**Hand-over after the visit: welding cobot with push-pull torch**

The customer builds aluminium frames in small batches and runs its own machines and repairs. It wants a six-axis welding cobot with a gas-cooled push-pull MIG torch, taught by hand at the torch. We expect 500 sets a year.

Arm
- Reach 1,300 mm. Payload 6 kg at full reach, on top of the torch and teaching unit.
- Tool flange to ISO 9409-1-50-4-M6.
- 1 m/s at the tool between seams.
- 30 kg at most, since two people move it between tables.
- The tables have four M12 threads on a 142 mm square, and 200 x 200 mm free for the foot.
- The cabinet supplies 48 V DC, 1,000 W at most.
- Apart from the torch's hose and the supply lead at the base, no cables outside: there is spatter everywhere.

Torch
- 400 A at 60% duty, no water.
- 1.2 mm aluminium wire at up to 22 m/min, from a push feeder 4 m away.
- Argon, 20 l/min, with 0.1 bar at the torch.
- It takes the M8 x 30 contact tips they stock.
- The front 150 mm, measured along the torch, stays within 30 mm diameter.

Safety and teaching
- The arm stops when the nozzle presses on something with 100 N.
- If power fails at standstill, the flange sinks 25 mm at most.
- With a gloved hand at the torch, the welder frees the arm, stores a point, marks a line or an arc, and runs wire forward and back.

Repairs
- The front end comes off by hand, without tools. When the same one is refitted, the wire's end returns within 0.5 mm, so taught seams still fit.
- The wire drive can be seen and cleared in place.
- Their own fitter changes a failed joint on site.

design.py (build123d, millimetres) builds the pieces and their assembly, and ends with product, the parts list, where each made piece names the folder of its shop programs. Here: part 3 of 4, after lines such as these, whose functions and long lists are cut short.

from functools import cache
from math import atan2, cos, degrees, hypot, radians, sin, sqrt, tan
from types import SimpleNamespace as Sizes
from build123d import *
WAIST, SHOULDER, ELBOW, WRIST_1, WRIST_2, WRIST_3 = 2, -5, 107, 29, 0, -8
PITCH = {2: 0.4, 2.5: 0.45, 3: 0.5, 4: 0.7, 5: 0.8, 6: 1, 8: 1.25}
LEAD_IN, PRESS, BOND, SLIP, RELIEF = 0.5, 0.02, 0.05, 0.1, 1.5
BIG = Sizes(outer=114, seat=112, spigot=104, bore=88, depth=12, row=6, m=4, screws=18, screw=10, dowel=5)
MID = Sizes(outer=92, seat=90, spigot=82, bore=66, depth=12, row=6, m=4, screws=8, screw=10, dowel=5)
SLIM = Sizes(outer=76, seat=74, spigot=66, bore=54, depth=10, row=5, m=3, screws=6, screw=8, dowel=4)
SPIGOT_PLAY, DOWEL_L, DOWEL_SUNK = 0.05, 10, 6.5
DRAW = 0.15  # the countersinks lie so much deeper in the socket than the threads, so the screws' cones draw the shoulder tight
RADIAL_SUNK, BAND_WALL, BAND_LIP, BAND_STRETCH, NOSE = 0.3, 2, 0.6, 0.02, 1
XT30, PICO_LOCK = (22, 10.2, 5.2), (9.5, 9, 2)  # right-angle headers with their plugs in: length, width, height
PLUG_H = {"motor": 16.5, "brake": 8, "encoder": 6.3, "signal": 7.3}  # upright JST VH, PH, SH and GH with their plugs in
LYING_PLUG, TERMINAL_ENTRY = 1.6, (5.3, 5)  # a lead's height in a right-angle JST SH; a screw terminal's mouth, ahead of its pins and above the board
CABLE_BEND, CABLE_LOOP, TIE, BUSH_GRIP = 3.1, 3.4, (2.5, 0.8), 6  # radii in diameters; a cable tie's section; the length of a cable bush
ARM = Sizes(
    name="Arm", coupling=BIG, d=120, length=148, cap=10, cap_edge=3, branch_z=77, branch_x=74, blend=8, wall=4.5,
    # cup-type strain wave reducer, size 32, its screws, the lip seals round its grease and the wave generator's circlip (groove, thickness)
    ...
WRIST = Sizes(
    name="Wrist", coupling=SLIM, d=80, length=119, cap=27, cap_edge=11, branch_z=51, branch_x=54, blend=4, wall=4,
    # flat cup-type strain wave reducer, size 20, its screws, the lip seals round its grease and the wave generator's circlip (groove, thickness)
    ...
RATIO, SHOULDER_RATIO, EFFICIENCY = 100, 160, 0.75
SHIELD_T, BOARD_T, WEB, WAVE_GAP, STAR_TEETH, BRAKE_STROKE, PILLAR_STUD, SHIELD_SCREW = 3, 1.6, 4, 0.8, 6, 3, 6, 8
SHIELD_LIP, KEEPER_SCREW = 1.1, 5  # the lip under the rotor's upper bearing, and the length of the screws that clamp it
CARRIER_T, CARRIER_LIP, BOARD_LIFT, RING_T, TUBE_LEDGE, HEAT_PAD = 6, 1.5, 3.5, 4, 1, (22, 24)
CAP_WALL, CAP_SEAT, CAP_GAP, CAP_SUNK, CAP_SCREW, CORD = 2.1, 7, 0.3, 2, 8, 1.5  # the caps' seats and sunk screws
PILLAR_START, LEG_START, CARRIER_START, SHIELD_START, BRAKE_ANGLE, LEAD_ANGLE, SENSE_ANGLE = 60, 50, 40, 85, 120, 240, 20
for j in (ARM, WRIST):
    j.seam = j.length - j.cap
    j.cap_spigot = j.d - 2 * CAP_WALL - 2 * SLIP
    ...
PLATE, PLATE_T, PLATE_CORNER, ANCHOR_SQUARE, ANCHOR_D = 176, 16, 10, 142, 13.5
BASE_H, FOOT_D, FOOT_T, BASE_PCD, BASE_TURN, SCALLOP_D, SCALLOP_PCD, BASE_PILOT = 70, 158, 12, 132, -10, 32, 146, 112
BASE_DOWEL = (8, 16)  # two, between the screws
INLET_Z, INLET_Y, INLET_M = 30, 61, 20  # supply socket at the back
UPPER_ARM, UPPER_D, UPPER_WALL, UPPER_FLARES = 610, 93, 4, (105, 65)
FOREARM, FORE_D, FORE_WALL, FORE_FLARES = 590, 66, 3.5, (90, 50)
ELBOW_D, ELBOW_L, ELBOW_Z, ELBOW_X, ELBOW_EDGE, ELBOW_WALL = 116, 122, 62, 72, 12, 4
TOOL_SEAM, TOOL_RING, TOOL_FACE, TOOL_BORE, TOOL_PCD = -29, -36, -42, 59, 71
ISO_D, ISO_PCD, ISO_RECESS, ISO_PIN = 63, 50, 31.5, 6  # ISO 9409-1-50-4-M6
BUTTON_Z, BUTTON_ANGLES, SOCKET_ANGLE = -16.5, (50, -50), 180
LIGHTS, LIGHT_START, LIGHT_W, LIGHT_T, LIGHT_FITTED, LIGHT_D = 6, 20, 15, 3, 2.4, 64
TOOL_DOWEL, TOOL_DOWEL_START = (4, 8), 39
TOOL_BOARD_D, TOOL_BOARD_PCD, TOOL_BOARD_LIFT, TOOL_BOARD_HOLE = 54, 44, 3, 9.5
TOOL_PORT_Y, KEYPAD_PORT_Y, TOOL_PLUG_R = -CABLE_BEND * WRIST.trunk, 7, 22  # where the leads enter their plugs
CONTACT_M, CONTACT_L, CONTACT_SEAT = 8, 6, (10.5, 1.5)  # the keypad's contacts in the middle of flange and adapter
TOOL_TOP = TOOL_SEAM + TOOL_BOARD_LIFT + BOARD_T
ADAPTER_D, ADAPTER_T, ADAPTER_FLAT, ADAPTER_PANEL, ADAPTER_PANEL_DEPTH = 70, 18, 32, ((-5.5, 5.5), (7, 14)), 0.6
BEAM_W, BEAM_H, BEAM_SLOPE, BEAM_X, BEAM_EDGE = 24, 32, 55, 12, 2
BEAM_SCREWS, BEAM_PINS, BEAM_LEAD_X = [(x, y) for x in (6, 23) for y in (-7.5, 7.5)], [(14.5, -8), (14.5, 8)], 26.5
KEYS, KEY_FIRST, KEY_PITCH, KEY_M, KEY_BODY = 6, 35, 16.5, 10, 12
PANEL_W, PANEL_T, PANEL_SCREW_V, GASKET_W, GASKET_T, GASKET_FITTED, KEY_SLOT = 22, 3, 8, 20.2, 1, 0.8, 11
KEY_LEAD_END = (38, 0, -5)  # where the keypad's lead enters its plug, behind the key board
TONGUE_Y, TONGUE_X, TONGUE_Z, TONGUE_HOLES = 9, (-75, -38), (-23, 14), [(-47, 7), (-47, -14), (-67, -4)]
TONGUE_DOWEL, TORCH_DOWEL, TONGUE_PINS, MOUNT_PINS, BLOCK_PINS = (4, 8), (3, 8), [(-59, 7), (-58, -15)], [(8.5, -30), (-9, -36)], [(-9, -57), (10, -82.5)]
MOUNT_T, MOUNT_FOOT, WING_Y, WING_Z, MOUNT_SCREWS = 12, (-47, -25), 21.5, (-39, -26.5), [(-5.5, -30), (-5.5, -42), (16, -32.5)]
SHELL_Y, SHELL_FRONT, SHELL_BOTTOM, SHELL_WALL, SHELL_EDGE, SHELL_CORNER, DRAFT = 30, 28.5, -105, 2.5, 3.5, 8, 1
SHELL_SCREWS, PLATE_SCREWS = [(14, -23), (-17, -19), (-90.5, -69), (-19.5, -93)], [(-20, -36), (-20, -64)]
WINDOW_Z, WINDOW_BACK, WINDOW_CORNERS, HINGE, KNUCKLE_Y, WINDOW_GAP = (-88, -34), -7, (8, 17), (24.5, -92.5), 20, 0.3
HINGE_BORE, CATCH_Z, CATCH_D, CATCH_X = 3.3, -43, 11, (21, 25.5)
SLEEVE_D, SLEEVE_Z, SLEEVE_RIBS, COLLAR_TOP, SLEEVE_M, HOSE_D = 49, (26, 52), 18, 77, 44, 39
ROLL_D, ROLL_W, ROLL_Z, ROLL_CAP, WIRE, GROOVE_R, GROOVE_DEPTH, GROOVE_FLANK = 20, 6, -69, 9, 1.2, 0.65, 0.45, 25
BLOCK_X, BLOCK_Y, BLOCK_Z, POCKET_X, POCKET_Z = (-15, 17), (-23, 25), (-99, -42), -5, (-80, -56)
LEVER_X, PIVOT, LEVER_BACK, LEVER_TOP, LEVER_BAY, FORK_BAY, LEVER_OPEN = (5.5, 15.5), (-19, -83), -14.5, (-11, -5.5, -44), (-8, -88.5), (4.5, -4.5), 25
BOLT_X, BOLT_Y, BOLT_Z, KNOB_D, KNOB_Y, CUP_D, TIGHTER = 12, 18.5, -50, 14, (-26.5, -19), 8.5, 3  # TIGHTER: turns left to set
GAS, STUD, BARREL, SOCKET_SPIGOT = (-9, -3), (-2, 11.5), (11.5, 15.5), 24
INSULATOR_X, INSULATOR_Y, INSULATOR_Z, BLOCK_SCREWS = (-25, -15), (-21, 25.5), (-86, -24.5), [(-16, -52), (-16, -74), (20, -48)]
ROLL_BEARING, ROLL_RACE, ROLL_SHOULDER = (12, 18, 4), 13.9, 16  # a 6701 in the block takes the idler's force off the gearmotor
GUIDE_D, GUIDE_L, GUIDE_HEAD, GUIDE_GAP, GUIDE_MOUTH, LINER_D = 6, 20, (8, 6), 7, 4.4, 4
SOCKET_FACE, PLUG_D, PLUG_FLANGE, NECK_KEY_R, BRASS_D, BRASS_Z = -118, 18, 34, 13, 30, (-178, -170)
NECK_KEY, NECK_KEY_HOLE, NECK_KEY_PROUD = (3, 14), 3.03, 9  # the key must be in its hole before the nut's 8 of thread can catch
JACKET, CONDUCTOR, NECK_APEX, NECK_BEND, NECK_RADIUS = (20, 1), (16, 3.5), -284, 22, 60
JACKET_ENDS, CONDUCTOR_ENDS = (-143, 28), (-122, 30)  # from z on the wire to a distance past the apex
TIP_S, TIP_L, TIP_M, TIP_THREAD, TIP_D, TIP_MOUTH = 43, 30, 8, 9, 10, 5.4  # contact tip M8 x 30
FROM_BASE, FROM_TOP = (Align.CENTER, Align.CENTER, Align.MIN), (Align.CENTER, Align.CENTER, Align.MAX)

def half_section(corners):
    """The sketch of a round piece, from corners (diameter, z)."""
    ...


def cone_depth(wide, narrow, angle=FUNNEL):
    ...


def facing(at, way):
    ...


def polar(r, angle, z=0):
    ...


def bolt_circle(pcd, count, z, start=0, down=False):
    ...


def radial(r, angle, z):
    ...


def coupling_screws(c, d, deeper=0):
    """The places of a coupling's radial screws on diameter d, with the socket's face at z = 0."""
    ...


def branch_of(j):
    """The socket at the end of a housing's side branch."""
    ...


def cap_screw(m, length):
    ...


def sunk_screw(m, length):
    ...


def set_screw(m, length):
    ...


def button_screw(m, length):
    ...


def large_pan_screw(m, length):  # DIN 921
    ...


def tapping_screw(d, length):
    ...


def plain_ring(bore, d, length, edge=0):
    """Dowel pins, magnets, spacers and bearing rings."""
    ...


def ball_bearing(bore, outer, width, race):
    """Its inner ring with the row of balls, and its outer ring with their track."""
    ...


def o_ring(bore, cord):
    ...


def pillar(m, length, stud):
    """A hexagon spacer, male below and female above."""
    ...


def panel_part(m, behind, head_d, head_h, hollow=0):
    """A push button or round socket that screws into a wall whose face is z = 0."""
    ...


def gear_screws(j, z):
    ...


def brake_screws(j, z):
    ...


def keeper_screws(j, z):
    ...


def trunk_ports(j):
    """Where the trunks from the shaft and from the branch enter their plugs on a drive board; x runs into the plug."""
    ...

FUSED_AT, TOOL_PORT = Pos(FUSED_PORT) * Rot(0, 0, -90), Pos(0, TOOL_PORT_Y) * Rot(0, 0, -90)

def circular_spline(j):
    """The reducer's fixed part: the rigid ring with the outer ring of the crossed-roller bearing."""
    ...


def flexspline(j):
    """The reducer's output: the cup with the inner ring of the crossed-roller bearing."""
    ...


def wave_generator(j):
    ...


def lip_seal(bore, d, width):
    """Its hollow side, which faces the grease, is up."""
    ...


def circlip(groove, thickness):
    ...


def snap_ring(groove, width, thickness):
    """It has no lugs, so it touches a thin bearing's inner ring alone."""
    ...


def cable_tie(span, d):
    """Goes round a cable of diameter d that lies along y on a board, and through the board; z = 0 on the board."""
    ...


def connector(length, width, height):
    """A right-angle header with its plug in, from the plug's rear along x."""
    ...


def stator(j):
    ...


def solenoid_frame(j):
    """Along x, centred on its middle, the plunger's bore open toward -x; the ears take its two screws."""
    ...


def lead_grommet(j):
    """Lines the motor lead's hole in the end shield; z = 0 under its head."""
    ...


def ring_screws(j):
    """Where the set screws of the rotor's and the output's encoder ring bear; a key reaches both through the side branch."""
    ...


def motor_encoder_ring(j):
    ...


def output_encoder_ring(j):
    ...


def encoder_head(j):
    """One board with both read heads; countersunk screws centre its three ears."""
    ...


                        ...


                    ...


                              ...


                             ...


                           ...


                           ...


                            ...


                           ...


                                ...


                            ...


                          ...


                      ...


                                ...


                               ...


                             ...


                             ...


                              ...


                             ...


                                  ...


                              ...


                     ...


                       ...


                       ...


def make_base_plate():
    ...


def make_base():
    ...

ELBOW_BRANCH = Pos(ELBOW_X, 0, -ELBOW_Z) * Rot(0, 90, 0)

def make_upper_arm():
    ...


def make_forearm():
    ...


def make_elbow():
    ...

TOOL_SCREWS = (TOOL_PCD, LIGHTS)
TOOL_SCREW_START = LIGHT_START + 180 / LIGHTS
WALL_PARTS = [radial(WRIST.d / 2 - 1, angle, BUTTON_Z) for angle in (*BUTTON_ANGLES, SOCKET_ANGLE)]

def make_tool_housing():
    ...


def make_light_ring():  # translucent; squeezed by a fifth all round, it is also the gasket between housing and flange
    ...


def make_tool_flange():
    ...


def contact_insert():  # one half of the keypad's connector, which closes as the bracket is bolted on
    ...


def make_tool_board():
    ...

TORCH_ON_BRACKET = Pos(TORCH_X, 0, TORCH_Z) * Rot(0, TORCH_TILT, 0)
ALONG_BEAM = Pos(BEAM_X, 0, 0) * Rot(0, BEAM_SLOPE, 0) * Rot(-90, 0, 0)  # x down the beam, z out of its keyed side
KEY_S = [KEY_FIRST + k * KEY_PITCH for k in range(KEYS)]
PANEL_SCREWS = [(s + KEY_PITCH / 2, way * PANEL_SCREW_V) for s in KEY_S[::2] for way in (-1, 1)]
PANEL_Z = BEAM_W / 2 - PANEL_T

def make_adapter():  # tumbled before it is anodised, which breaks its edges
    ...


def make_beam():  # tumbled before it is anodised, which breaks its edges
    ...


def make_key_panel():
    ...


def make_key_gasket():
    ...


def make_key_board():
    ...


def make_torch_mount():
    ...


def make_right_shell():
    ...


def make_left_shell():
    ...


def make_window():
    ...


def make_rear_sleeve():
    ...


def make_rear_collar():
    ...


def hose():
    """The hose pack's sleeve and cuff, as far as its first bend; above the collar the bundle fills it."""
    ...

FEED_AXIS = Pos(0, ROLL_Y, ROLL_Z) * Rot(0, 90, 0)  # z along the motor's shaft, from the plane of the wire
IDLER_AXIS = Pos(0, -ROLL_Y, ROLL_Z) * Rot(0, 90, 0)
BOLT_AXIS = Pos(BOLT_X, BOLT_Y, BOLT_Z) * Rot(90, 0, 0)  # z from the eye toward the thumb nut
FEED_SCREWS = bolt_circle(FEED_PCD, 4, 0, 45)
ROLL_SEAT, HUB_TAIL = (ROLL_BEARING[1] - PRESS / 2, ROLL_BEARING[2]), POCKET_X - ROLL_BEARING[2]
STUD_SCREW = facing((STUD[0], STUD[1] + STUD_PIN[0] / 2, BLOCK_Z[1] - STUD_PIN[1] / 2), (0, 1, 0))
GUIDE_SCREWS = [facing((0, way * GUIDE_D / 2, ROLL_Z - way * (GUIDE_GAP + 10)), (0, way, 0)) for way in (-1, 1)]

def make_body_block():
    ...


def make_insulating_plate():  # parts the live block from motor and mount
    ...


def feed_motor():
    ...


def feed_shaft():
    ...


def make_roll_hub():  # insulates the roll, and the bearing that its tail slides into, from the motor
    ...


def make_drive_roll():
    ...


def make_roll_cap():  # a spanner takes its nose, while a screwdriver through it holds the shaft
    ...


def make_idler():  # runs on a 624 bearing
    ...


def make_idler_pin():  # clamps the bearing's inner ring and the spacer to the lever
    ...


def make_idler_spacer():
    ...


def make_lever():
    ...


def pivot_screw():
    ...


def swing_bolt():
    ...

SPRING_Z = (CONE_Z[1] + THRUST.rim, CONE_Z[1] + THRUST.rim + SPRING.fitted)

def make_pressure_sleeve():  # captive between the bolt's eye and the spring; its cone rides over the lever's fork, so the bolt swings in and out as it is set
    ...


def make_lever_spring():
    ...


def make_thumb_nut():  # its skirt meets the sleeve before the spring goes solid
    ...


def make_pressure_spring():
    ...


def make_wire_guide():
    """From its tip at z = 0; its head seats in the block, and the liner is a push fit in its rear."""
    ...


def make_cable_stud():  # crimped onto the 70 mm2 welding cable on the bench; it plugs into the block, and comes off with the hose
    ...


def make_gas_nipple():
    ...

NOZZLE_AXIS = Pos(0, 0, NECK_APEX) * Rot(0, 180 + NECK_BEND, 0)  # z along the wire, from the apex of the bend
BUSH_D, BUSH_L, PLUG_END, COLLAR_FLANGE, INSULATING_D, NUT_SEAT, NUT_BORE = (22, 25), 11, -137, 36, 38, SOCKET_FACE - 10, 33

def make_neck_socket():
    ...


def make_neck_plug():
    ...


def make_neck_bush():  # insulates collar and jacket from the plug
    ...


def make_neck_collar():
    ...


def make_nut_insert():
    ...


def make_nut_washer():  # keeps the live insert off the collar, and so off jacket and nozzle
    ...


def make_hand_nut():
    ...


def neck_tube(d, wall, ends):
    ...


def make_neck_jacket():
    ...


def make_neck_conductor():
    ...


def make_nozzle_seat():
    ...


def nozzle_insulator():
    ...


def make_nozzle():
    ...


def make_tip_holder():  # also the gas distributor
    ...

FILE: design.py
def make_contact_tip():  # the cone in its rear centres the liner's end, and runs without a step into the bore
    start, bore = TIP_S - TIP_THREAD, WIRE + 0.2
    with BuildPart() as part:
        revolve(half_section([(TIP_MOUTH, start), (TIP_M, start, -0.7), (TIP_M, TIP_S - 2), (TIP_M - 1.6, TIP_S - 2), (TIP_M - 1.6, TIP_S), (TIP_D, TIP_S), (TIP_D, start + TIP_L - 7), (6, start + TIP_L),
                              (bore, start + TIP_L), (bore, start + cone_depth(TIP_MOUTH, bore))]), Axis.Z)
        with BuildSketch(Plane.XY.offset(start + TIP_L - 12)):
            with PolarLocations(TIP_D / 2, 2):
                Rectangle(2, TIP_D)
        extrude(amount=12, mode=Mode.SUBTRACT)
    return part.part


def hung_on(socket, j):
    """A housing whose side branch meets the given place."""
    return socket * branch_of(j).inverse()


BASE_AT = Pos(0, 0, PLATE_T)
OUT_1 = BASE_AT * Pos(0, 0, BASE_H)
HOUSING_1 = OUT_1 * Rot(0, 0, WAIST)
OUT_2 = HOUSING_1 * branch_of(ARM)
HOUSING_2 = OUT_2 * Rot(0, 0, 180 + SHOULDER)
UPPER_AT = HOUSING_2 * branch_of(ARM)
HOUSING_3 = HOUSING_2 * Pos(UPPER_ARM, 0, 0) * Rot(0, 0, 180)
OUT_3 = HOUSING_3 * Rot(0, 0, 180 + ELBOW)
FORE_AT = OUT_3 * ELBOW_BRANCH
HOUSING_4 = OUT_3 * Pos(FOREARM, 0, WRIST.branch_z - ELBOW_Z) * Rot(0, 180, 0)
OUT_4 = HOUSING_4 * Rot(0, 0, 180 + WRIST_1)
HOUSING_5 = hung_on(OUT_4, WRIST)
OUT_5 = HOUSING_5 * Rot(0, 0, WRIST_2 - 90)
HOUSING_6 = hung_on(OUT_5, WRIST)
OUT_6 = HOUSING_6 * Rot(0, 0, 180 + WRIST_3)
BRACKET = OUT_6 * Pos(0, 0, TOOL_FACE - ADAPTER_T)
KEYPAD = BRACKET * ALONG_BEAM
TORCH = BRACKET * TORCH_ON_BRACKET
NOZZLE = TORCH * NOZZLE_AXIS
ARM.at, ARM.out = [HOUSING_1, HOUSING_2, HOUSING_3], [OUT_1, OUT_2, OUT_3]
WRIST.at, WRIST.out = [HOUSING_4, HOUSING_5, HOUSING_6], [OUT_4, OUT_5, OUT_6]
ARM.trunks, WRIST.trunks = [ARM.trunk, ARM.trunk, WRIST.trunk], [WRIST.trunk] * 3  # what runs through each joint's tube
BIG.at = [OUT_1, OUT_2, UPPER_AT, HOUSING_3 * branch_of(ARM), OUT_3]
MID.at = [FORE_AT]
SLIM.at = [HOUSING_4 * branch_of(WRIST), OUT_4, OUT_5, OUT_6]


def placed(frames, piece, places=(Pos(),)):
    """A copy of the piece at each of the places, in each of the frames."""
    return [frame * place * piece for frame in frames for place in places]


def lifted(z):
    return [Pos(0, 0, z)]


def joint_parts(j):
    """The bought parts and screws of the three joints of one size."""
    outer, (inner_ring, outer_ring) = j.bearing[1], ball_bearing(*j.bearing, j.race[0])
    seats = [Pos(0, 0, z) for z in j.bearing_z]
    (tube_inner, tube_outer), tube_end = ball_bearing(*j.tube_bearing, j.tube_race), lifted(j.carrier_z - j.tube_bearing[2])
    brake = Rot(0, 0, BRAKE_ANGLE) * Pos(j.brake_r, 0, j.shield_z)
    return Sizes(
        flexsplines=placed(j.out, flexspline(j)), circular_splines=placed(j.at, circular_spline(j)), wave_generators=placed(j.at, wave_generator(j)),
        stators=placed(j.at, stator(j)), rotors=placed(j.at, plain_ring(j.rotor_bore, j.rotor_d, j.stator_z[1] - j.stator_z[0] + 2), lifted(j.stator_z[0] - 1)),
        inner_rings=placed(j.at, inner_ring, seats), outer_rings=placed(j.at, outer_ring, seats),
        springs=placed(j.at, plain_ring(j.race[1] + 0.8, outer - 0.4, WAVE_GAP), lifted(j.bearing_z[0] - WAVE_GAP)),
        slip_rings=placed(j.at, plain_ring(j.shaft_end - 2 * PRESS, j.star_bore + 2 * PRESS, j.star_t), lifted(j.star_z)),
        solenoids=placed(j.at, solenoid_frame(j), [brake]),
        plungers=placed(j.at, plain_ring(0, j.plunger, j.solenoid[0] - 1.1, 0.3), [brake * Pos(-j.solenoid[0] / 2 - 1, 0, j.star_z + j.star_t / 2 - j.shield_z) * Rot(0, 90, 0)]),
        solenoid_screws=placed(j.at, cap_screw(j.solenoid_m, j.solenoid_screw), brake_screws(j, j.shield_z + j.ear_t)),
        grommets=placed(j.at, lead_grommet(j), [Pos(polar(j.lead_r, LEAD_ANGLE, j.shield_z))]),
        motor_rings=placed(j.at, motor_encoder_ring(j)), output_rings=placed(j.at, output_encoder_ring(j)), ring_screws=placed(j.at, set_screw(2, 3), [place * Pos(0, 0, 3) for place in ring_screws(j)]),
        heads=placed(j.at, encoder_head(j), lifted(j.head_z)), head_screws=placed(j.at, sunk_screw(2, 6), bolt_circle(j.head_pcd, 3, j.head_z, PILLAR_START, down=True)),
        tube_inner_rings=placed(j.at, tube_inner, tube_end), tube_outer_rings=placed(j.at, tube_outer, tube_end),
        nose_seals=placed(j.out, lip_seal(*j.nose_seal), lifted(j.seal_z)), case_seals=placed(j.at, lip_seal(*j.case_seal), [facing((0, 0, j.hub_z + j.case_seal[2]), (0, 0, -1))]),
        circlips=placed(j.at, circlip(*j.circlip), lifted(j.cam_z[0] - j.circlip[1])),
        snap_rings=placed(j.at, snap_ring(*j.snap_ring), lifted(j.keeper_z)), keeper_screws=placed(j.at, large_pan_screw(j.keeper_m, KEEPER_SCREW), keeper_screws(j, j.keeper_z)),
        shield_screws=placed(j.at, cap_screw(j.pillar_m, SHIELD_SCREW), bolt_circle(j.pillar_pcd, 3, j.shield_z, SHIELD_START)),
        carrier_screws=placed(j.at, cap_screw(j.pillar_m, j.carrier_screw), bolt_circle(j.pillar_pcd, 3, j.carrier_screw_z, CARRIER_START)),
        connectors=placed(j.at, connector(*j.plug), [Pos(0, 0, j.board_top) * port for port in trunk_ports(j)]),
        ties=[at * Pos(j.port[0], j.tie_y, j.board_top) * cable_tie(j.trunk, d) for at, d in zip(j.at, j.trunks)],
        bushes=[out * Pos(0, 0, j.flange_z + TUBE_LEDGE) * plain_ring(d, j.tube_bore + 2 * PRESS, BUSH_GRIP, LEAD_IN) for out, d in zip(j.out, j.trunks)],
        cap_pillars=placed(j.at, pillar(j.pillar_m, j.pillar, PILLAR_STUD), bolt_circle(j.pillar_pcd, 3, j.board_top, PILLAR_START)),
        cap_screws=placed(j.at, button_screw(j.pillar_m, CAP_SCREW), bolt_circle(j.pillar_pcd, 3, j.length - CAP_SUNK, PILLAR_START)),
        reducer_screws=placed(j.at, cap_screw(j.m, j.gear_screw), gear_screws(j, j.gear_z[1])),
        flange_screws=placed(j.out, cap_screw(j.m, j.flange_screw), bolt_circle(j.ring_pcd, j.screws, j.gear_z[0] - WEB, down=True)),
        seals=placed(j.at, o_ring(j.cap_seal, CORD), lifted(j.seam + 5)))


def radial_screws(c):
    return placed(c.at, sunk_screw(c.m, c.screw), coupling_screws(c, c.seat - 4 * RADIAL_SUNK + 2 * DRAW))


def radial_dowels(c):
    return placed(c.at, plain_ring(0, c.dowel, DOWEL_L, 0.4), [radial(c.spigot / 2 - DOWEL_SUNK, 0, -c.row)])


if __name__ == "__main__":
    arm, wrist = joint_parts(ARM), joint_parts(WRIST)
    roll_inner, roll_outer = ball_bearing(*ROLL_BEARING, ROLL_RACE)
    assembly = Compound(children=[
        Pos() * make_base_plate(),  # Base plate-1
        BASE_AT * make_base(),  # Base-1
        *placed([BASE_AT], cap_screw(8, 20), bolt_circle(BASE_PCD, 4, FOOT_T - 6, BASE_TURN)),  # Base screw
        *placed([BASE_AT], plain_ring(0, *BASE_DOWEL, 0.8), bolt_circle(BASE_PCD, 2, -BASE_DOWEL[1] / 2, BASE_TURN + 45)),  # Base dowel
        BASE_AT * radial(INLET_Y - 0.5, BASE_TURN + 135, INLET_Z) * panel_part(INLET_M, 12, 24, 16, 19),  # Supply socket-1
        *placed(ARM.at, make_arm_housing()),  # Arm housing
        *placed(ARM.at, make_arm_cap(), lifted(ARM.seam)),  # Arm cap
        *placed(ARM.out, make_arm_output_flange()),  # Arm output flange
        *placed(ARM.out, make_arm_encoder_tube()),  # Arm encoder tube
        *placed(ARM.at, make_arm_motor_case()),  # Arm motor case
        *placed(ARM.at, make_arm_end_shield()),  # Arm end shield
        *placed(ARM.at, make_arm_rotor_shaft()),  # Arm rotor shaft
        *placed(ARM.at, make_arm_brake_star(), lifted(ARM.star_z)),  # Arm brake star
        *placed(ARM.at, make_arm_encoder_carrier()),  # Arm encoder carrier
        *placed(ARM.at, make_arm_drive_board(), lifted(ARM.board_z)),  # Arm drive board
        *arm.flexsplines[::2],  # Arm flexspline
        *arm.circular_splines[::2],  # Arm circular spline
        *arm.wave_generators[::2],  # Arm wave generator
        arm.flexsplines[1],  # Shoulder flexspline-1
        arm.circular_splines[1],  # Shoulder circular spline-1
        arm.wave_generators[1],  # Shoulder wave generator-1
        *arm.stators,  # Arm stator
        *arm.rotors,  # Arm rotor
        *arm.inner_rings,  # Arm bearing inner ring
        *arm.outer_rings,  # Arm bearing outer ring
        *arm.springs,  # Arm bearing spring
        *arm.slip_rings,  # Arm tolerance ring
        *arm.solenoids,  # Arm brake solenoid
        *arm.plungers,  # Arm brake pin
        *arm.solenoid_screws,  # Arm solenoid screw
        *arm.grommets,  # Arm lead grommet
        *arm.motor_rings,  # Arm motor encoder ring
        *arm.output_rings,  # Arm output encoder ring
        *arm.heads,  # Arm encoder head
        *arm.ring_screws,  # Arm ring screw
        *arm.head_screws,  # Arm head screw
        *arm.tube_inner_rings,  # Arm tube bearing inner ring
        *arm.tube_outer_rings,  # Arm tube bearing outer ring
        *arm.nose_seals,  # Arm nose seal
        *arm.case_seals,  # Arm case seal
        *arm.circlips,  # Arm circlip
        *arm.snap_rings,  # Arm snap ring
        *arm.keeper_screws,  # Arm keeper screw
        *arm.shield_screws,  # Arm shield screw
        *arm.carrier_screws,  # Arm carrier screw
        *arm.connectors,  # Arm trunk connector
        *arm.ties[:2],  # Arm cable tie
        *arm.bushes[:2],  # Arm cable bush
        arm.ties[2],  # Elbow cable tie-1

        arm.bushes[2],  # Elbow cable bush-1
        *placed(ARM.at, connector(*PICO_LOCK), [Pos(0, 0, ARM.board_top) * FUSED_AT]),  # Arm fused connector
        *placed(ARM.at, Box(*HEAT_PAD, BOARD_LIFT, align=FROM_BASE), [Pos(*ARM.sockets["motor"], ARM.carrier_z)]),  # Arm heat pad
        *arm.cap_pillars,  # Arm cap spacer
        *arm.cap_screws,  # Arm cap screw
        *arm.reducer_screws,  # Arm reducer screw
        *arm.flange_screws,  # Arm flange screw
        *arm.seals,  # Arm cap seal
        *placed(WRIST.at, make_wrist_housing()),  # Wrist housing
        *placed(WRIST.at, make_wrist_cap(), lifted(WRIST.seam)),  # Wrist cap
        *placed(WRIST.out, make_wrist_output_flange()),  # Wrist output flange
        *placed(WRIST.out, make_wrist_encoder_tube()),  # Wrist encoder tube
        *placed(WRIST.at, make_wrist_motor_case()),  # Wrist motor case
        *placed(WRIST.at, make_wrist_end_shield()),  # Wrist end shield
        *placed(WRIST.at, make_wrist_rotor_shaft()),  # Wrist rotor shaft
        *placed(WRIST.at, make_wrist_brake_star(), lifted(WRIST.star_z)),  # Wrist brake star
        *placed(WRIST.at, make_wrist_encoder_carrier()),  # Wrist encoder carrier
        *placed(WRIST.at, make_wrist_drive_board(), lifted(WRIST.board_z)),  # Wrist drive board
        *wrist.flexsplines,  # Wrist flexspline
        *wrist.circular_splines,  # Wrist circular spline
        *wrist.wave_generators,  # Wrist wave generator
        *wrist.stators,  # Wrist stator
        *wrist.rotors,  # Wrist rotor
        *wrist.inner_rings,  # Wrist bearing inner ring
        *wrist.outer_rings,  # Wrist bearing outer ring
        *wrist.springs,  # Wrist bearing spring
        *wrist.slip_rings,  # Wrist tolerance ring
        *wrist.solenoids,  # Wrist brake solenoid
        *wrist.plungers,  # Wrist brake pin
        *wrist.solenoid_screws,  # Wrist solenoid screw
        *wrist.grommets,  # Wrist lead grommet
        *wrist.motor_rings,  # Wrist motor encoder ring
        *wrist.output_rings,  # Wrist output encoder ring
        *wrist.heads,  # Wrist encoder head
        *wrist.ring_screws,  # Wrist ring screw
        *wrist.head_screws,  # Wrist head screw
        *wrist.tube_inner_rings,  # Wrist tube bearing inner ring
        *wrist.tube_outer_rings,  # Wrist tube bearing outer ring
        *wrist.nose_seals,  # Wrist nose seal
        *wrist.case_seals,  # Wrist case seal
        *wrist.circlips,  # Wrist circlip
        *wrist.snap_rings,  # Wrist snap ring
        *wrist.keeper_screws,  # Wrist keeper screw
        *wrist.shield_screws,  # Wrist shield screw
        *wrist.carrier_screws,  # Wrist carrier screw
        *wrist.connectors,  # Wrist trunk connector
        *wrist.ties,  # Wrist cable tie
        *wrist.bushes,  # Wrist cable bush
        *wrist.cap_pillars,  # Wrist cap spacer
        *wrist.cap_screws,  # Wrist cap screw
        *wrist.reducer_screws,  # Wrist reducer screw
        *wrist.flange_screws,  # Wrist flange screw
        *wrist.seals,  # Wrist cap seal
        UPPER_AT * make_upper_arm(),  # Upper arm-1
        OUT_3 * make_elbow(),  # Elbow-1
        FORE_AT * make_forearm(),  # Forearm-1
        *radial_screws(BIG),  # Arm coupling screw
        *radial_screws(MID),  # Elbow coupling screw
        *radial_screws(SLIM),  # Wrist coupling screw
        *radial_dowels(BIG),  # Arm coupling dowel
        *radial_dowels(MID),  # Elbow coupling dowel
        *radial_dowels(SLIM),  # Wrist coupling dowel
        *placed(BIG.at, make_arm_band()),  # Arm band
        *placed(MID.at, make_elbow_band()),  # Elbow band
        *placed(SLIM.at, make_wrist_band()),  # Wrist band
        OUT_6 * make_tool_housing(),  # Tool housing-1
        OUT_6 * Pos(0, 0, TOOL_SEAM) * make_light_ring(),  # Light ring-1
        OUT_6 * make_tool_flange(),  # Tool flange-1
        OUT_6 * Pos(0, 0, TOOL_SEAM + TOOL_BOARD_LIFT) * make_tool_board(),  # Tool board-1
        OUT_6 * Pos(0, 0, TOOL_TOP) * TOOL_PORT * connector(*PICO_LOCK),  # Tool trunk connector-1
        OUT_6 * facing((0, 0, TOOL_FACE + 5 + CONTACT_SEAT[1]), (0, 0, -1)) * contact_insert(),  # Flange connector-1
        BRACKET * Pos(0, 0, ADAPTER_T + 4 - CONTACT_SEAT[1]) * contact_insert(),  # Adapter connector-1
        *placed([OUT_6], plain_ring(2.7, 5, TOOL_BOARD_LIFT), bolt_circle(TOOL_BOARD_PCD, 3, TOOL_SEAM)),  # Tool board spacer
        *placed([OUT_6], cap_screw(2.5, 8), bolt_circle(TOOL_BOARD_PCD, 3, TOOL_SEAM + TOOL_BOARD_LIFT + BOARD_T)),  # Tool board screw
        *placed([OUT_6], cap_screw(3, 8), bolt_circle(*TOOL_SCREWS, TOOL_RING + 3.2, TOOL_SCREW_START, down=True)),  # Tool flange screw
        *placed([OUT_6], plain_ring(0, *TOOL_DOWEL, 0.4), bolt_circle(TOOL_PCD, 2, TOOL_SEAM - TOOL_DOWEL[1] / 2, TOOL_DOWEL_START)),  # Tool dowel
        *placed([OUT_6], panel_part(8, 9, 11, 1.4), [place * Pos(0, 0, -0.2) for place in WALL_PARTS[:2]]),  # Wrist button
        OUT_6 * WALL_PARTS[2] * Pos(0, 0, -0.2) * panel_part(8, 9, 11, 7, 7),  # Tool socket-1
        BRACKET * make_adapter(),  # Adapter-1
        BRACKET * Pos(-ISO_PCD / 2, 0, ADAPTER_T - 6) * plain_ring(0, ISO_PIN, 12, 0.5),  # Flange dowel-1
        *placed([BRACKET], cap_screw(6, 16), bolt_circle(ISO_PCD, 4, 10, 45, down=True)),  # Adapter screw
        BRACKET * make_beam(),  # Beam-1
        *placed([BRACKET], cap_screw(4, 12), [Pos(x, y, 5) for x, y in BEAM_SCREWS]),  # Beam screw
        *placed([BRACKET], plain_ring(0, 3, 10, 0.3), [Pos(x, y, -5.4) for x, y in BEAM_PINS]),  # Beam dowel
        KEYPAD * Pos(0, 0, PANEL_Z) * make_key_panel(),  # Key panel-1
        KEYPAD * Pos(0, 0, PANEL_Z - GASKET_T) * make_key_gasket(),  # Key gasket-1
        KEYPAD * Pos(0, 0, BEAM_W / 2 - KEY_BODY - BOARD_T) * make_key_board(),  # Key board-1
        *placed([KEYPAD], panel_part(KEY_M, KEY_BODY, 12.5, 1.5), [Pos(s, 0, BEAM_W / 2) for s in KEY_S]),  # Key
        *placed([KEYPAD], sunk_screw(2, 8), [Pos(s, v, BEAM_W / 2) for s, v in PANEL_SCREWS]),  # Panel screw
        TORCH * make_torch_mount(),  # Torch mount-1
        *placed([TORCH], cap_screw(6, 14), [facing((x, TONGUE_Y - 5.5, z), (0, 1, 0)) for x, z in TONGUE_HOLES]),  # Tongue screw
        *placed([TORCH], plain_ring(0, *TONGUE_DOWEL, 0.4), [facing((x, -TONGUE_DOWEL[1] / 2, z), (0, 1, 0)) for x, z in TONGUE_PINS]),  # Tongue dowel
        *placed([TORCH], plain_ring(0, *TORCH_DOWEL, 0.3), [facing((x - TORCH_DOWEL[1] / 2, y, z), (1, 0, 0)) for x, pins in zip(INSULATOR_X, (MOUNT_PINS, BLOCK_PINS)) for y, z in pins]),  # Torch dowel
        TORCH * make_insulating_plate(),  # Insulating plate-1
        *placed([TORCH], cap_screw(5, 10), [facing((INSULATOR_X[1] - 7, y, z), (1, 0, 0)) for y, z in MOUNT_SCREWS]),  # Mount screw
        TORCH * FEED_AXIS * feed_motor(),  # Feed motor-1
        TORCH * FEED_AXIS * feed_shaft(),  # Feed motor shaft-1
        *placed([TORCH * FEED_AXIS * Pos(0, 0, INSULATOR_X[1] - 6)], cap_screw(3, 8), FEED_SCREWS),  # Feed motor screw
        TORCH * make_body_block(),  # Body block-1
        *placed([TORCH], cap_screw(4, 10), [facing((INSULATOR_X[0] + 6, y, z), (-1, 0, 0)) for y, z in BLOCK_SCREWS]),  # Block screw
        TORCH * FEED_AXIS * Pos(0, 0, HUB_TAIL) * roll_inner,  # Roll bearing inner ring-1
        TORCH * FEED_AXIS * Pos(0, 0, HUB_TAIL) * roll_outer,  # Roll bearing outer ring-1
        TORCH * FEED_AXIS * make_roll_hub(),  # Roll hub-1
        TORCH * FEED_AXIS * make_drive_roll(),  # Drive roll-1
        TORCH * FEED_AXIS * make_roll_cap(),  # Roll cap-1
        TORCH * make_lever(),  # Lever-1
        TORCH * facing((LEVER_X[0], *PIVOT), (1, 0, 0)) * pivot_screw(),  # Pivot screw-1
        TORCH * IDLER_AXIS * make_idler(),  # Idler-1
        TORCH * IDLER_AXIS * make_idler_pin(),  # Idler pin-1
        TORCH * IDLER_AXIS * make_idler_spacer(),  # Idler spacer-1
        TORCH * IDLER_AXIS * Pos(0, 0, 1 - ROLL_W / 2) * plain_ring(4, 6.9, 5),  # Idler bearing inner ring-1
        TORCH * IDLER_AXIS * Pos(0, 0, 1 - ROLL_W / 2) * plain_ring(7.1, 13, 5, 0.3),  # Idler bearing outer ring-1
        TORCH * BOLT_AXIS * swing_bolt(),  # Swing bolt-1
        TORCH * Pos(BOLT_X, BOLT_Y, BLOCK_Z[1] - 14) * plain_ring(0, 3, 14, 0.3),  # Swing pin-1
        TORCH * BOLT_AXIS * make_thumb_nut(),  # Thumb nut-1
        TORCH * BOLT_AXIS * make_pressure_sleeve(),  # Pressure sleeve-1
        TORCH * make_lever_spring(),  # Lever spring-1
        TORCH * BOLT_AXIS * Pos(0, 0, SPRING_Z[0]) * make_pressure_spring(),  # Pressure spring-1
        *placed([TORCH], make_wire_guide(), [Pos(0, 0, ROLL_Z + GUIDE_GAP), Pos(0, 0, ROLL_Z - GUIDE_GAP) * Rot(180, 0, 0)]),  # Wire guide
        TORCH * Pos(*STUD, BLOCK_Z[1]) * make_cable_stud(),  # Cable stud-1
        TORCH * STUD_SCREW * Pos(0, 0, 6) * set_screw(6, 6),  # Stud screw-1
        *placed([TORCH], set_screw(3, 5), [place * Pos(0, 0, 5) for place in GUIDE_SCREWS]),  # Guide screw
        TORCH * Pos(*GAS, BLOCK_Z[1]) * make_gas_nipple(),  # Gas nipple-1
        TORCH * make_neck_socket(),  # Neck socket-1
        TORCH * make_right_shell(),  # Right shell-1
        TORCH * make_left_shell(),  # Left shell-1
        *placed([TORCH], tapping_screw(3.5, 38), [facing((x, 5.1 - SHELL_Y, z), (0, -1, 0)) for x, z in SHELL_SCREWS]),  # Shell screw
        *placed([TORCH], cap_screw(3, 10), [facing((x, 5.1 - SHELL_Y, z), (0, -1, 0)) for x, z in PLATE_SCREWS]),  # Plate screw
        TORCH * make_window(),  # Window-1
        TORCH * facing((HINGE[0], -25, HINGE[1]), (0, 1, 0)) * plain_ring(0, 3, 50, 0.3),  # Hinge pin-1
        TORCH * facing((CATCH_X[1] - 3, 0, CATCH_Z), (1, 0, 0)) * plain_ring(0, 6, 3, 0.2),  # Catch magnet-1
        TORCH * facing((CATCH_X[1], 0, CATCH_Z), (1, 0, 0)) * plain_ring(0, 6, 1.5, 0.2),  # Window magnet-1
        TORCH * make_rear_sleeve(),  # Rear sleeve-1
        TORCH * make_rear_collar(),  # Rear collar-1
        TORCH * hose(),  # Hose-1
        TORCH * make_neck_plug(),  # Neck plug-1
        TORCH * Pos(0, 0, BLOCK_Z[0] - 11) * o_ring(15.5, CORD),  # Neck seal-1
        TORCH * Pos(NECK_KEY_R, 0, SOCKET_FACE + NECK_KEY_PROUD - NECK_KEY[1]) * plain_ring(0, *NECK_KEY, 0.3),  # Neck key-1
        TORCH * make_neck_bush(),  # Neck bush-1
        TORCH * make_neck_collar(),  # Neck collar-1
        TORCH * make_nut_insert(),  # Nut insert-1
        TORCH * make_nut_washer(),  # Nut washer-1
        TORCH * make_hand_nut(),  # Hand nut-1
        TORCH * make_neck_conductor(),  # Neck conductor-1
        TORCH * neck_tube(JACKET[0] - 2 * JACKET[1] - SLIP, 0.9, (PLUG_END, CONDUCTOR_ENDS[1])),  # Neck insulation-1
        TORCH * make_neck_jacket(),  # Neck jacket-1
        NOZZLE * make_nozzle_seat(),  # Nozzle seat-1
        NOZZLE * nozzle_insulator(),  # Nozzle insulator-1
        NOZZLE * make_tip_holder(),  # Tip holder-1
        NOZZLE * make_contact_tip(),  # Contact tip-1
        NOZZLE * make_nozzle(),  # Nozzle-1
    ])

    # ============================================================ product
    def of(name, k=0, count=1):
        """The copies of a piece that belong to its k-th joint or coupling."""
        return [f"{name}-{k * count + i + 1}" for i in range(count)]

    def one(*names):
        return [f"{name}-1" for name in names]

    def point(frame, *at):
        return list((frame * Pos(*at)).position)

    def way(frame, *along):
        return list(((frame * Pos(*along)).position - frame.position).normalized())

    def put(copies, frame=None, along=(0, 0, 1), travel=40):
        return {"put": copies, "from": way(frame, *along), "travel": travel} if frame else {"put": copies}

    def steered(copies, *moves):
        return {"put": copies, "path": [[length * v for v in way(frame, *along)] for frame, along, length in moves]}

    def via(body, frame, at, along):
        return [body, point(frame, *at), way(frame, *along)]

    UP, DOWN, AHEAD, BEHIND, RIGHT, LEFT = (0, 0, 1), (0, 0, -1), (1, 0, 0), (-1, 0, 0), (0, 1, 0), (0, -1, 0)
    WHITE, SILVER, GREY, BLACK = "#f3f4f0 paint", "#d9dcd8 anodised aluminium", "#5f6d6c plastic", "#20282a plastic"
    ALU, CAST, BRASS, LAMINATE = "aluminium 6061-T6", "aluminium A356", "brass C360", "epoxy-glass laminate, class 155"

    def made(material, finish, *names, **more):
        return {name: {"folder": name.lower().replace(" ", "_"), "material": material, "finish": finish, **more} for name in names}

    def bought(what, finish, material, grams, *threads):
        return {"bought": what, "finish": finish, "material": material, "grams": grams, **({"threads": list(threads)} if threads else {})}

    def thread(male, d, start, end, pitch=None):
        return {"male": male, "d": d, "pitch": pitch or PITCH[d], "from": list(start), "to": list(end)}

    def reducer(j, name, kind, ratio, grams):
        gear, face = f"hollow {kind}, {ratio}:1, with crossed-roller bearing, output lip seal and an O-ring in each face", j.gear_z[0]
        ring_holes = [thread(False, j.m, polar(j.ring_pcd / 2, 360 * k / j.screws, face), polar(j.ring_pcd / 2, 360 * k / j.screws, face + 2 * j.m)) for k in range(j.screws)]
        return {f"{name} circular spline": bought(gear, "steel", "steel", grams[0]), f"{name} flexspline": bought(gear, "steel", "steel", grams[1], *ring_holes), f"{name} wave generator": bought(gear, "steel", "steel", grams[2])}

    def cable_holders(name, j, d):
        return {f"{name} cable bush": bought(f"split clamping grommet {j.tube_bore:g} x {BUSH_GRIP} for a {d} mm cable", "black rubber", "silicone", 0.6),
                f"{name} cable tie": {**bought(f"cable tie {TIE[0]} x 100", "white plastic", "PA6", 0.1), "flexible": True}}

    XT30_PAIR = bought("right-angle board connector XT30PW with its keyed plug, 500 V 20 A", "yellow plastic", "PA6", 3)
    PICO_PAIR = bought("right-angle board connector Pico-Lock 2.0, 2 poles, with its latching plug, 250 V 6.5 A", "black plastic", "PA6", 0.4)

    def joint_pieces(j, motor, bearing, tube_bearing, plug, grams):
        name, m = j.name, j.pillar_m
        tapped = [thread(False, 2, point(place, 0, 0, 0), point(place, 0, 0, d / 2 - place.position.X)) for place, d in zip(ring_screws(j), j.encoder_d[::-1])]
        seal = lambda size: bought("radial shaft seal {} x {} x {}".format(*size), "black rubber", "rubber NBR", round(size[1] * size[2] / 40))
        encoder, brake = f"dual absolute magnetic ring encoder {j.encoder_d[1]} mm, 19 bit, 5 V", f"spring-return brake solenoid 48 V 3 W, {j.solenoid[0]} mm frame, {j.plunger} mm plunger hardened to 55 HRC"
        return {
            # all castings are quenched and aged to T6 before they are machined
            **made(CAST, WHITE, f"{name} housing"), **made("ASA", "#f3f4f0 plastic", f"{name} cap"), **made("aluminium 7075-T6", "aluminium", f"{name} output flange"),
            **made(ALU, "aluminium", f"{name} encoder tube", f"{name} motor case", f"{name} end shield", f"{name} encoder carrier"), **made("alloy steel 42CrMo4", "steel", f"{name} rotor shaft"),
            **made("steel C45", "blackened steel", f"{name} brake star"), **made("FR4", "green", f"{name} drive board"),
            f"{name} stator": bought(motor, "copper", "steel", grams[0]), f"{name} rotor": bought(motor, "blackened steel", "steel", grams[1]),
            f"{name} bearing inner ring": {"bought": bearing}, f"{name} bearing outer ring": {"bought": bearing},
            f"{name} bearing spring": bought(f"wave washer for a {j.bearing[1]} mm bearing, 2 free, {WAVE_GAP} fitted", "blackened steel", "spring steel", j.bearing[1] / 50),
            f"{name} tolerance ring": bought(f"tolerance ring {j.shaft_end} x {j.star_bore} x {j.star_t}, slips at {j.slips_at} Nm", "stainless steel", "stainless spring steel 301", j.star_bore / 40),
            f"{name} brake solenoid": bought(brake, "zinc steel", "steel", grams[2]), f"{name} brake pin": bought(brake, "steel", "steel", round(j.plunger ** 2 * j.solenoid[0] / 170, 1)), f"{name} solenoid screw": {"bought": f"ISO4762 M{j.solenoid_m}x{j.solenoid_screw}"},
            f"{name} motor encoder ring": bought(f"magnet ring {j.encoder_d[1]} mm on a hub tapped for a set screw, for the rotor's encoder", "black plastic", "aluminium", grams[3], tapped[0]),
            f"{name} output encoder ring": bought(f"magnet ring {j.encoder_d[0]} mm on a hub tapped for a set screw, for the output's encoder", "black plastic", "aluminium", grams[3] / 3, tapped[1]),
            f"{name} encoder head": bought(encoder, "blue plastic", "FR4", grams[3] / 2),
            f"{name} ring screw": {"bought": "ISO4026 M2x3"}, f"{name} head screw": {"bought": "ISO10642 M2x6"}, f"{name} shield screw": {"bought": f"ISO4762 M{m}x{SHIELD_SCREW}"}, f"{name} carrier screw": {"bought": f"ISO4762 M{m}x{j.carrier_screw}"},
            f"{name} tube bearing inner ring": {"bought": tube_bearing}, f"{name} tube bearing outer ring": {"bought": tube_bearing}, f"{name} nose seal": seal(j.nose_seal), f"{name} case seal": seal(j.case_seal),
            f"{name} circlip": {**bought(f"circlip DIN 471 {j.shaft_end} x {j.circlip[1]}", "blackened steel", "spring steel", j.shaft_end / 16), "flexible": True},
            f"{name} snap ring": {**bought(f"circlip without lugs: light single-turn retaining ring {j.bearing[0]} x {j.snap_ring[2]}", "blackened steel", "spring steel", j.bearing[0] / 50), "flexible": True},
            f"{name} keeper screw": bought(f"large pan head screw DIN 921 M{j.keeper_m} x {KEEPER_SCREW}", "zinc steel", "steel", j.keeper_m / 5, thread(True, j.keeper_m, (0, 0, 0), (0, 0, -KEEPER_SCREW))),
            f"{name} trunk connector": plug, **cable_holders(name, j, j.trunk),
            f"{name} cap spacer": bought(f"hexagon spacer M{m} x {j.pillar}, male and female", "brass", BRASS, j.pillar * m / 20, thread(True, m, (0, 0, 0), (0, 0, -PILLAR_STUD)), thread(False, m, (0, 0, j.pillar), (0, 0, j.pillar - 7))),
            f"{name} cap screw": bought(f"button head sealing screw M{m} x {CAP_SCREW}, with an O-ring under its head", "#f3f4f0 paint", "stainless steel", m / 5, thread(True, m, (0, 0, 0), (0, 0, -CAP_SCREW))),
            f"{name} reducer screw": {"bought": f"ISO4762 M{j.m}x{j.gear_screw}"}, f"{name} flange screw": {"bought": f"ISO4762 M{j.m}x{j.flange_screw}"},
            f"{name} lead grommet": bought(f"rubber grommet for a {j.lead} mm lead in a {j.lead + 2} mm hole", "black rubber", "silicone", 0.1), f"{name} cap seal": {"bought": f"ORING {j.cap_seal}x{CORD}"}}

    def gear(j, k, name):
        """A part of a joint's reducer; the shoulder's has a ratio of its own."""
        return of(f"Wrist {name}", k) if j is WRIST else of(f"Shoulder {name}") if k == 1 else of(f"Arm {name}", k // 2)

    def holder(j, k, name):
        """A joint's cable bush or tie; the elbow's hold the thinner trunk."""
        return of(f"{j.name} {name}", k) if j.trunks[k] == j.trunk else of(f"Elbow {name}")

    def plugs(j, k):
        return of(f"{j.name} trunk connector", k, 2) + of("Arm fused connector", k, j is ARM)

    def fixed(j, k):
        """What stands still in a joint's housing."""
        counts = {"housing": 1, "cap": 1, "cap seal": 1, "motor case": 1, "end shield": 1, "stator": 1, "bearing outer ring": 2, "bearing spring": 1, "brake solenoid": 1, "lead grommet": 1, "solenoid screw": 2, "encoder head": 1,
                  "case seal": 1, "shield screw": 3, "encoder carrier": 1, "carrier screw": 3, "head screw": 3, "tube bearing outer ring": 1, "drive board": 1, "trunk connector": 2, "fused connector": j is ARM, "heat pad": j is ARM,
                  "cap spacer": 3, "cap screw": 3, "reducer screw": j.screws, "keeper screw": 3}
        return [copy for name, count in counts.items() for copy in of(f"{j.name} {name}", k, count)] + gear(j, k, "circular spline") + holder(j, k, "cable tie")

    def output(j, k):
        return ([copy for name in ("output flange", "encoder tube", "output encoder ring", "tube bearing inner ring", "nose seal") for copy in of(f"{j.name} {name}", k)]
                + gear(j, k, "flexspline") + of(f"{j.name} flange screw", k, j.screws) + of(f"{j.name} ring screw", k, 2)[1:] + holder(j, k, "cable bush"))

    def rotor(j, k):
        return ([copy for name in ("rotor shaft", "rotor", "tolerance ring", "brake star", "motor encoder ring", "circlip", "snap ring") for copy in of(f"{j.name} {name}", k)]
                + gear(j, k, "wave generator") + of(f"{j.name} bearing inner ring", k, 2) + of(f"{j.name} ring screw", k, 2)[:1])

    BIG.name, MID.name, SLIM.name = "Arm", "Elbow", "Wrist"
    BIG.spigots = ["Arm output flange-1", "Arm output flange-2", "Upper arm-1", "Upper arm-1", "Arm output flange-3"]
    MID.spigots, SLIM.spigots = ["Forearm-1"], ["Forearm-1", *of("Wrist output flange", 0, 3)]
    DOWELS = [(f"{c.name} coupling dowel-{k + 1}", spigot, c.at[k]) for c in (BIG, MID, SLIM) for k, spigot in enumerate(c.spigots)]

    def dowelled(piece):
        return [put([piece]), *[put([dowel], at, AHEAD, 15) for dowel, spigot, at in DOWELS if spigot == piece]]

    def coupling(c, k):
        return of(f"{c.name} coupling screw", k, c.screws) + of(f"{c.name} band", k) + of(f"{c.name} coupling dowel", k)

    def joint_joins(j, k):
        n = lambda name: f"{j.name} {name}-{k + 1}"
        return [[n("stator"), n("motor case"), "glue"], [n("rotor"), n("rotor shaft"), "glue"], [n("encoder tube"), n("output flange"), "press"], [n("tolerance ring"), n("rotor shaft"), "press"], [n("brake star"), n("tolerance ring"), "press"],
                [n("tube bearing outer ring"), n("encoder carrier"), "press"], [n("case seal"), n("motor case"), "press"], [n("nose seal"), *gear(j, k, "flexspline"), "press"],
                [*holder(j, k, "cable bush"), n("encoder tube"), "press"], *[[plug, n("drive board"), "solder"] for plug in plugs(j, k)],
                [of(f"{j.name} bearing outer ring", k, 2)[1], n("end shield"), "press"], *[[ring, n("rotor shaft"), "press"] for ring in of(f"{j.name} bearing inner ring", k, 2)]]

    def joint_steps(j, k, title):
        """A joint is built on the bench: rotor, motor, output with its length of trunk, carrier and board, then all of it in its housing, which stays open."""
        at, unit = j.at[k], [copy for name in ("circular spline", "flexspline", "wave generator") for copy in gear(j, k, name)]
        n = lambda name, count=1: of(f"{j.name} {name}", k, count)
        bearings = list(zip(n("bearing inner ring", 2), n("bearing outer ring", 2)))
        return [
            {"group": f"{title} shield", "steps": [put(n("end shield")), put(list(bearings[1]), at, UP, 20), put(n("keeper screw", 3), at, UP, 20)]},
            # all that is pressed onto the shaft goes on while it stands free on an anvil, so no force passes through the balls
            {"group": f"{title} rotor", "steps": [
                put(n("rotor shaft")), put(n("rotor"), at, UP, 60), put([f"@{title} shield"], at, UP, 30), put(n("snap ring"), at, UP, 20),
                put(n("tolerance ring"), at, UP, 20), put(n("brake star"), at, UP, 20), put(list(bearings[0]), at, DOWN, 55)]},
            {"group": f"{title} motor", "steps": [
                put(n("motor case")), put(n("case seal"), at, DOWN, 15), put(n("stator"), at, UP, 50), put(n("bearing spring"), at, UP, 60), put([f"@{title} rotor"], at, UP, 95),
                put(n("shield screw", 3), at, UP, 20), put(n("lead grommet"), at, UP, 20), put(n("brake solenoid") + n("brake pin"), at, UP, 30),
                put(n("solenoid screw", 2), at, UP, 30), put(n("motor encoder ring"), at, UP, 20), put(n("ring screw", 2)[:1], at, AHEAD)]},
            {"group": f"{title} output", "steps": [*dowelled(*n("output flange")), put(n("encoder tube"), at, UP, 20), put(holder(j, k, "cable bush"), at, DOWN, 20)]},
            {"group": f"{title} carrier", "steps": [put(n("encoder carrier")), put(n("tube bearing inner ring") + n("tube bearing outer ring"), at, UP, 20), put(n("encoder head"), at, DOWN, 30), put(n("head screw", 3), at, DOWN, 30)]},
            {"group": f"{title} board", "steps": [put(n("drive board")), put(plugs(j, k), at, UP, 20)]},
            {"group": title, "steps": [
                put(n("housing")), put([f"@{title} motor"], at, DOWN, 115), put(unit, at, DOWN, 60), put(n("reducer screw", j.screws), at, DOWN, 70), put(n("circlip"), at, DOWN, 45), put(n("nose seal"), at, DOWN, 25),
                put([f"@{title} output"], at, DOWN, 135), put(n("flange screw", j.screws), at, DOWN, 30), put(n("output encoder ring"), at, UP, 50), put(n("ring screw", 2)[1:], at, AHEAD, j.branch_x),
                put([f"@{title} carrier"], at, UP, 60), put(n("carrier screw", 3), at, UP, 70), *[put([pad], at, UP) for pad in n("heat pad", j is ARM)], put([f"@{title} board"], at, UP, 50), put(n("cap spacer", 3), at, UP, 50),
                {"put": holder(j, k, "cable tie"), "in_place": "tied"}]}]

    def closed(j, k):
        """A cap goes on once the links are coupled and both trunks are plugged in under it."""
        return [{"put": of(f"{j.name} cap seal", k), "in_place": "opened"}, put(of(f"{j.name} cap", k), j.at[k], UP, 40), put(of(f"{j.name} cap screw", k, 3), j.at[k], UP, 20)]

    def coupled(c, k, comes, along):
        """The next link goes onto a coupling; its radial screws go in, and the band is stretched over them."""
        screws = zip(of(f"{c.name} coupling screw", k, c.screws), coupling_screws(c, c.seat))
        return [put([comes], c.at[k], along, 30), *[put([screw], c.at[k] * place, UP, 20) for screw, place in screws], {"put": of(f"{c.name} band", k), "in_place": "opened"}]

    AXES = [("waist", ARM, 0, "base", "turret"), ("shoulder", ARM, 1, "turret", "upper arm"), ("elbow", ARM, 2, "upper arm", "forearm"),
            ("wrist 1", WRIST, 0, "forearm", "first wrist link"), ("wrist 2", WRIST, 1, "first wrist link", "second wrist link"), ("wrist 3", WRIST, 2, "second wrist link", "tool")]
    RANGES = {name: [-limit - pose, limit - pose] for (name, *rest), limit, pose in zip(AXES, (360, 360, 160, 360, 360, 360), (WAIST, SHOULDER, ELBOW, WRIST_1, WRIST_2, WRIST_3))}
    RATIOS = {name: SHOULDER_RATIO if name == "shoulder" else RATIO for name in RANGES}
    HOUSED = {"waist": "turret", "shoulder": "upper arm", "elbow": "upper arm", "wrist 1": "forearm", "wrist 2": "first wrist link", "wrist 3": "second wrist link"}
    TORCH_FIXED = one("Torch mount", "Insulating plate", "Feed motor", "Body block", "Pivot screw", "Swing pin", "Cable stud", "Gas nipple", "Neck socket", "Right shell", "Left shell", "Hinge pin", "Catch magnet", "Rear sleeve",
                      "Rear collar", "Hose", "Neck plug", "Neck seal", "Neck key", "Neck bush", "Neck collar", "Nut insert", "Nut washer", "Hand nut", "Neck conductor", "Neck insulation", "Neck jacket", "Nozzle seat", "Nozzle insulator",
                      "Tip holder", "Contact tip", "Nozzle", "Stud screw", "Lever spring", "Roll bearing outer ring") + [
        c for name, count in (("Tongue dowel", 2), ("Torch dowel", 4), ("Guide screw", 2), ("Tongue screw", 3), ("Mount screw", 3), ("Feed motor screw", 4), ("Block screw", 3), ("Wire guide", 2), ("Shell screw", 4), ("Plate screw", 2)) for c in of(name, 0, count)]
    TOOL_FIXED = one("Tool housing", "Light ring", "Tool flange", "Tool board", "Tool socket", "Adapter", "Flange dowel", "Beam", "Key panel", "Key gasket", "Key board", "Tool trunk connector", "Flange connector", "Adapter connector") + [
        c for name, count in (("Tool board spacer", 3), ("Tool board screw", 3), ("Tool flange screw", LIGHTS), ("Tool dowel", 2), ("Wrist button", 2), ("Adapter screw", 4), ("Beam screw", 4), ("Beam dowel", 2), ("Key", KEYS), ("Panel screw", 6)) for c in of(name, 0, count)]

    # Rails: 48 V, 20 A from the cabinet, which holds the brake chopper, through the supply socket and the trunk to all six drive boards and the tool board; fused at 6.3 A from the elbow on, and at 1 A on the tool board.
    # SAFE, 48 V, 0.5 A on a core of its own, alone feeds the brake coils and the gate drivers. The stop button cuts both rails; no motor can feed SAFE back, so the bridges go dead and the pins drop even while the arm sinks.
    # Each drive board feeds its stator by three cores (arm 16 A, 21 A peak on 1.5 mm2; wrist 2 A, 3 A peak on 0.34 mm2), its solenoid by the brake lead (60 mA) and its read heads by the encoder lead (5 V, 60 mA).
    # The controller keeps the sum under 20 A. The trunk is five loose, fine-stranded PTFE cores in a braided sleeve: supply and return (1.5 mm2, from the elbow on 0.5), SAFE and the CAN pair.
    # It twists between the bush in each output and the tie after its loop over the board, and its plugs pass the tubes one by one. Its three thin cores branch off to a plug of their own.
    # The tool board makes 24 V, 0.5 A for the tool socket and the lights, and 3.3 V for wrist buttons and key board, which it reaches through the contacts in the flange. Arc-on is told over the bus to the cabinet, whose isolated contact passes it on.
    # The hose brings the welding current (400 A at 60 %) to the cable stud, gas to the nipple, the wire in its liner, and 24 V, 2.5 A with the encoder pair from the feeder's driver to the feed motor.
    def arch(body, frame, start, end, z):
        """A loop over a board, from rising at one place to falling at another."""
        span = Vector(*end) - Vector(*start)
        return [via(body, frame, (*start, z), UP), via(body, frame, (start[0] + span.X / 2, start[1] + span.Y / 2, z + span.length / 2), tuple(span)), via(body, frame, (*end, z), DOWN)]

    def backward(points):
        return [[body, at, [-v for v in along]] for body, at, along in points[::-1]]

    def to_branch(j, k, body):
        """From a drive board down beside the motor and out through the side branch."""
        level = j.board_top + j.trunk / 2 + 0.2
        return [via(body, j.at[k] * trunk_ports(j)[1], (0, 0, level), BEHIND), via(body, j.at[k], (j.drop_x, 0, level - j.bend), DOWN),
                via(body, j.at[k], (j.drop_x, 0, j.branch_z + j.bend), DOWN), via(body, j.at[k], (j.drop_x + j.bend, 0, j.branch_z), AHEAD)]

    def to_shaft(j, k, body, other):
        """From a drive board through the tie, round a rising loop, and down the encoder tube."""
        at, d, r = j.at[k], j.trunks[k], CABLE_LOOP * j.trunk
        low, high, port = j.board_top + d / 2 + 0.2, j.carrier_z + j.bend, trunk_ports(j)[0] if d == j.trunk else FUSED_AT
        x = j.port[0] + r
        y = sqrt(r ** 2 + j.bend ** 2 - x ** 2)
        sweep = 270 - degrees(atan2(y, x) - atan2(r, j.bend))
        climb = 1.5 * (high - low) / (r * radians(sweep))
        loop = [via(body, at * Pos(x, y) * Rot(0, 0, -sweep * t), (-r, 0, low + (high - low) * t * t * (3 - 2 * t)), (0, 1, 4 * climb * t * (1 - t))) for t in (0, 0.25, 0.5, 0.75, 1)]
        return [via(body, at * port, (0, 0, low), BEHIND), via(body, at, (j.port[0], j.tie_y, low), RIGHT), *loop, via(body, at, (0, 0, j.carrier_z), DOWN), via(other, j.out[k], (0, 0, 0), DOWN)]

    def cable(d, finish, points):
        return {"d": d, "finish": finish + " rubber", "through": points}

    def motor_core(j, at, body, n):
        """Through the grommet in a bundle, then side by side to pole n: down into the wrist's plug, or round into the arm's screw terminal."""
        (x, y, z), bend = polar(j.lead_r, LEAD_ANGLE), CABLE_BEND * j.core
        bundle, row = at * Pos(x, y) * Pos(polar(0.6 * j.core, 90 + 120 * n)), x - n * (j.core + SLIP)
        pole = (j.sockets["motor"][0] + n * j.pole_pitch, j.sockets["motor"][1])
        points = [via(body, bundle, (0, 0, z), UP) for z in (j.stator_z[1] + j.coil, j.shield_z + 2)]
        if j is WRIST:
            return points + [via(body, at, (row, y, j.board_top), UP), *arch(body, at, (row, y), pole, j.board_top + PLUG_H["motor"])]
        level, mouth, half = j.board_top + TERMINAL_ENTRY[1], pole[1] - TERMINAL_ENTRY[0], (pole[0] - row) / 2
        return points + [via(body, at, *pair) for pair in (((row, y, level - bend), UP), ((row, y - bend, level), LEFT), ((row + half, y - bend - half, level), AHEAD), ((pole[0], y - bend, level), RIGHT), ((pole[0], mouth, level), RIGHT))]

    def leads(j, k, body):
        at, sense, rim, level = j.at[k], j.at[k] * Rot(0, 0, SENSE_ANGLE), j.pillar_pcd / 2, j.head_z + BOARD_T + 1
        over = lambda name, r, angle: arch(body, at, polar(r, angle)[:2], j.sockets[name], j.board_top + PLUG_H[name])
        forks = (j.port[0], j.tie_y - TIE[0]), tuple(trunk_ports(j)[1].position)[:2]
        return [*[cable(j.core, colour, motor_core(j, at, body, n)) for n, colour in zip((-1, 0, 1), ("orange", "yellow", "blue"))],
                cable(1.6, "red", [via(body, at, polar(j.brake_r, BRAKE_ANGLE, j.shield_z + j.solenoid[2]), UP), *over("brake", j.brake_r, BRAKE_ANGLE)]),
                cable(2, "grey", [via(body, sense, (j.encoder_d[1] / 2 + 1, 0, level), AHEAD), via(body, sense, (rim - 2 * CABLE_BEND, 0, level), AHEAD), via(body, sense, (rim, 0, level + 2 * CABLE_BEND), UP), *over("encoder", rim, SENSE_ANGLE)]),
                *[cable(1.6, "green", [via(body, at, (*fork, j.board_top + j.trunk / 2), UP), *arch(body, at, fork, socket, j.board_top + PLUG_H["signal"])]) for fork, socket in zip(forks, j.signals)]]

    def through_torch(d, finish, *points):
        return cable(d, finish, [via("tool", TORCH, at, along) for at, along in points])

    INLET, BUNDLE, TOOL_LEVEL = BASE_AT * Rot(0, 0, BASE_TURN + 135), COLLAR_TOP, TOOL_TOP + WRIST.trunk / 2 + 0.2
    NECK_RUN = NECK_RADIUS * tan(radians(NECK_BEND / 2))
    cables = [
        cable(ARM.trunk, "black", to_shaft(ARM, 0, "turret", "base") + [via("base", INLET, (0, 0, INLET_Z + 28), DOWN), via("base", INLET, (28, 0, INLET_Z), AHEAD), via("base", INLET, (INLET_Y - 12.5, 0, INLET_Z), AHEAD)]),
        cable(ARM.trunk, "black", to_branch(ARM, 0, "turret") + backward(to_shaft(ARM, 1, "upper arm", "turret"))),
        cable(ARM.trunk, "black", to_branch(ARM, 1, "upper arm") + backward(to_branch(ARM, 2, "upper arm"))),
        cable(WRIST.trunk, "black", to_shaft(ARM, 2, "upper arm", "forearm") + [via("forearm", OUT_3, (0, 0, 35 - ELBOW_Z), DOWN), via("forearm", OUT_3, (35, 0, -ELBOW_Z), AHEAD)] + backward(to_branch(WRIST, 0, "forearm"))),
        cable(WRIST.trunk, "black", to_shaft(WRIST, 0, "forearm", "first wrist link") + backward(to_branch(WRIST, 1, "first wrist link"))),
        cable(WRIST.trunk, "black", to_shaft(WRIST, 1, "first wrist link", "second wrist link") + backward(to_branch(WRIST, 2, "second wrist link"))),
        cable(WRIST.trunk, "black", to_shaft(WRIST, 2, "second wrist link", "tool") + [via("tool", OUT_6, (0, 0, TOOL_LEVEL + WRIST.bend), DOWN), via("tool", OUT_6 * TOOL_PORT, (0, 0, TOOL_LEVEL), AHEAD)]),
        *[lead for name, j, k, on, moves in AXES for lead in leads(j, k, HOUSED[name])],
        *[cable(1.2, colour, [via("tool", OUT_6, polar(WRIST.d / 2 - 10.2, angle + side_by_side, BUTTON_Z), polar(-1, angle)), via("tool", OUT_6, polar(TOOL_PLUG_R, angle + side_by_side, TOOL_TOP + LYING_PLUG), polar(-1, angle))])
          for angle in (*BUTTON_ANGLES, SOCKET_ANGLE) for colour, side_by_side in (("red", 2), ("black", -2))],
        cable(2.2, "grey", [via("tool", OUT_6, (0, 0, TOOL_FACE + 5 + CONTACT_SEAT[1] + CONTACT_L), UP), via("tool", OUT_6, (0, KEYPAD_PORT_Y, TOOL_TOP + LYING_PLUG), RIGHT)]),
        cable(2.2, "grey", [via("tool", BRACKET, *pair) for pair in (((0, 0, ADAPTER_T + 4 - CONTACT_SEAT[1] - CONTACT_L), DOWN), ((7, 0, 7), AHEAD), ((BEAM_LEAD_X - 7.5, 0, 7), AHEAD), ((BEAM_LEAD_X - 0.5, 0, 0), DOWN), ((BEAM_LEAD_X - 0.5, -2, -17), DOWN))]
              + [via("tool", KEYPAD, KEY_LEAD_END, AHEAD)]),
        through_torch(11.3, "red", ((*STUD, BLOCK_Z[1] + 6), UP), ((*STUD, BUNDLE), UP)),
        through_torch(6, "blue", ((*GAS, BLOCK_Z[1] + 13), UP), ((*GAS, BUNDLE), UP)),
        through_torch(4, "white", ((0, 0, ROLL_Z + GUIDE_GAP + 11), UP), ((0, 0, BUNDLE), UP)),
        through_torch(3, "black", ((-82, -4, ROLL_Z), LEFT), ((-69, -17, ROLL_Z), AHEAD), ((-50, -17, ROLL_Z + 2), (1, 0, 0.3)), ((-31, -17, -45), UP), ((-29, -16, -25), (0.3, 0.1, 1)), ((-19, -14, -11.5), (1, 0.2, 0.6)),
                      ((-7, -11, 4), UP), ((-7, -11, BUNDLE), UP)),
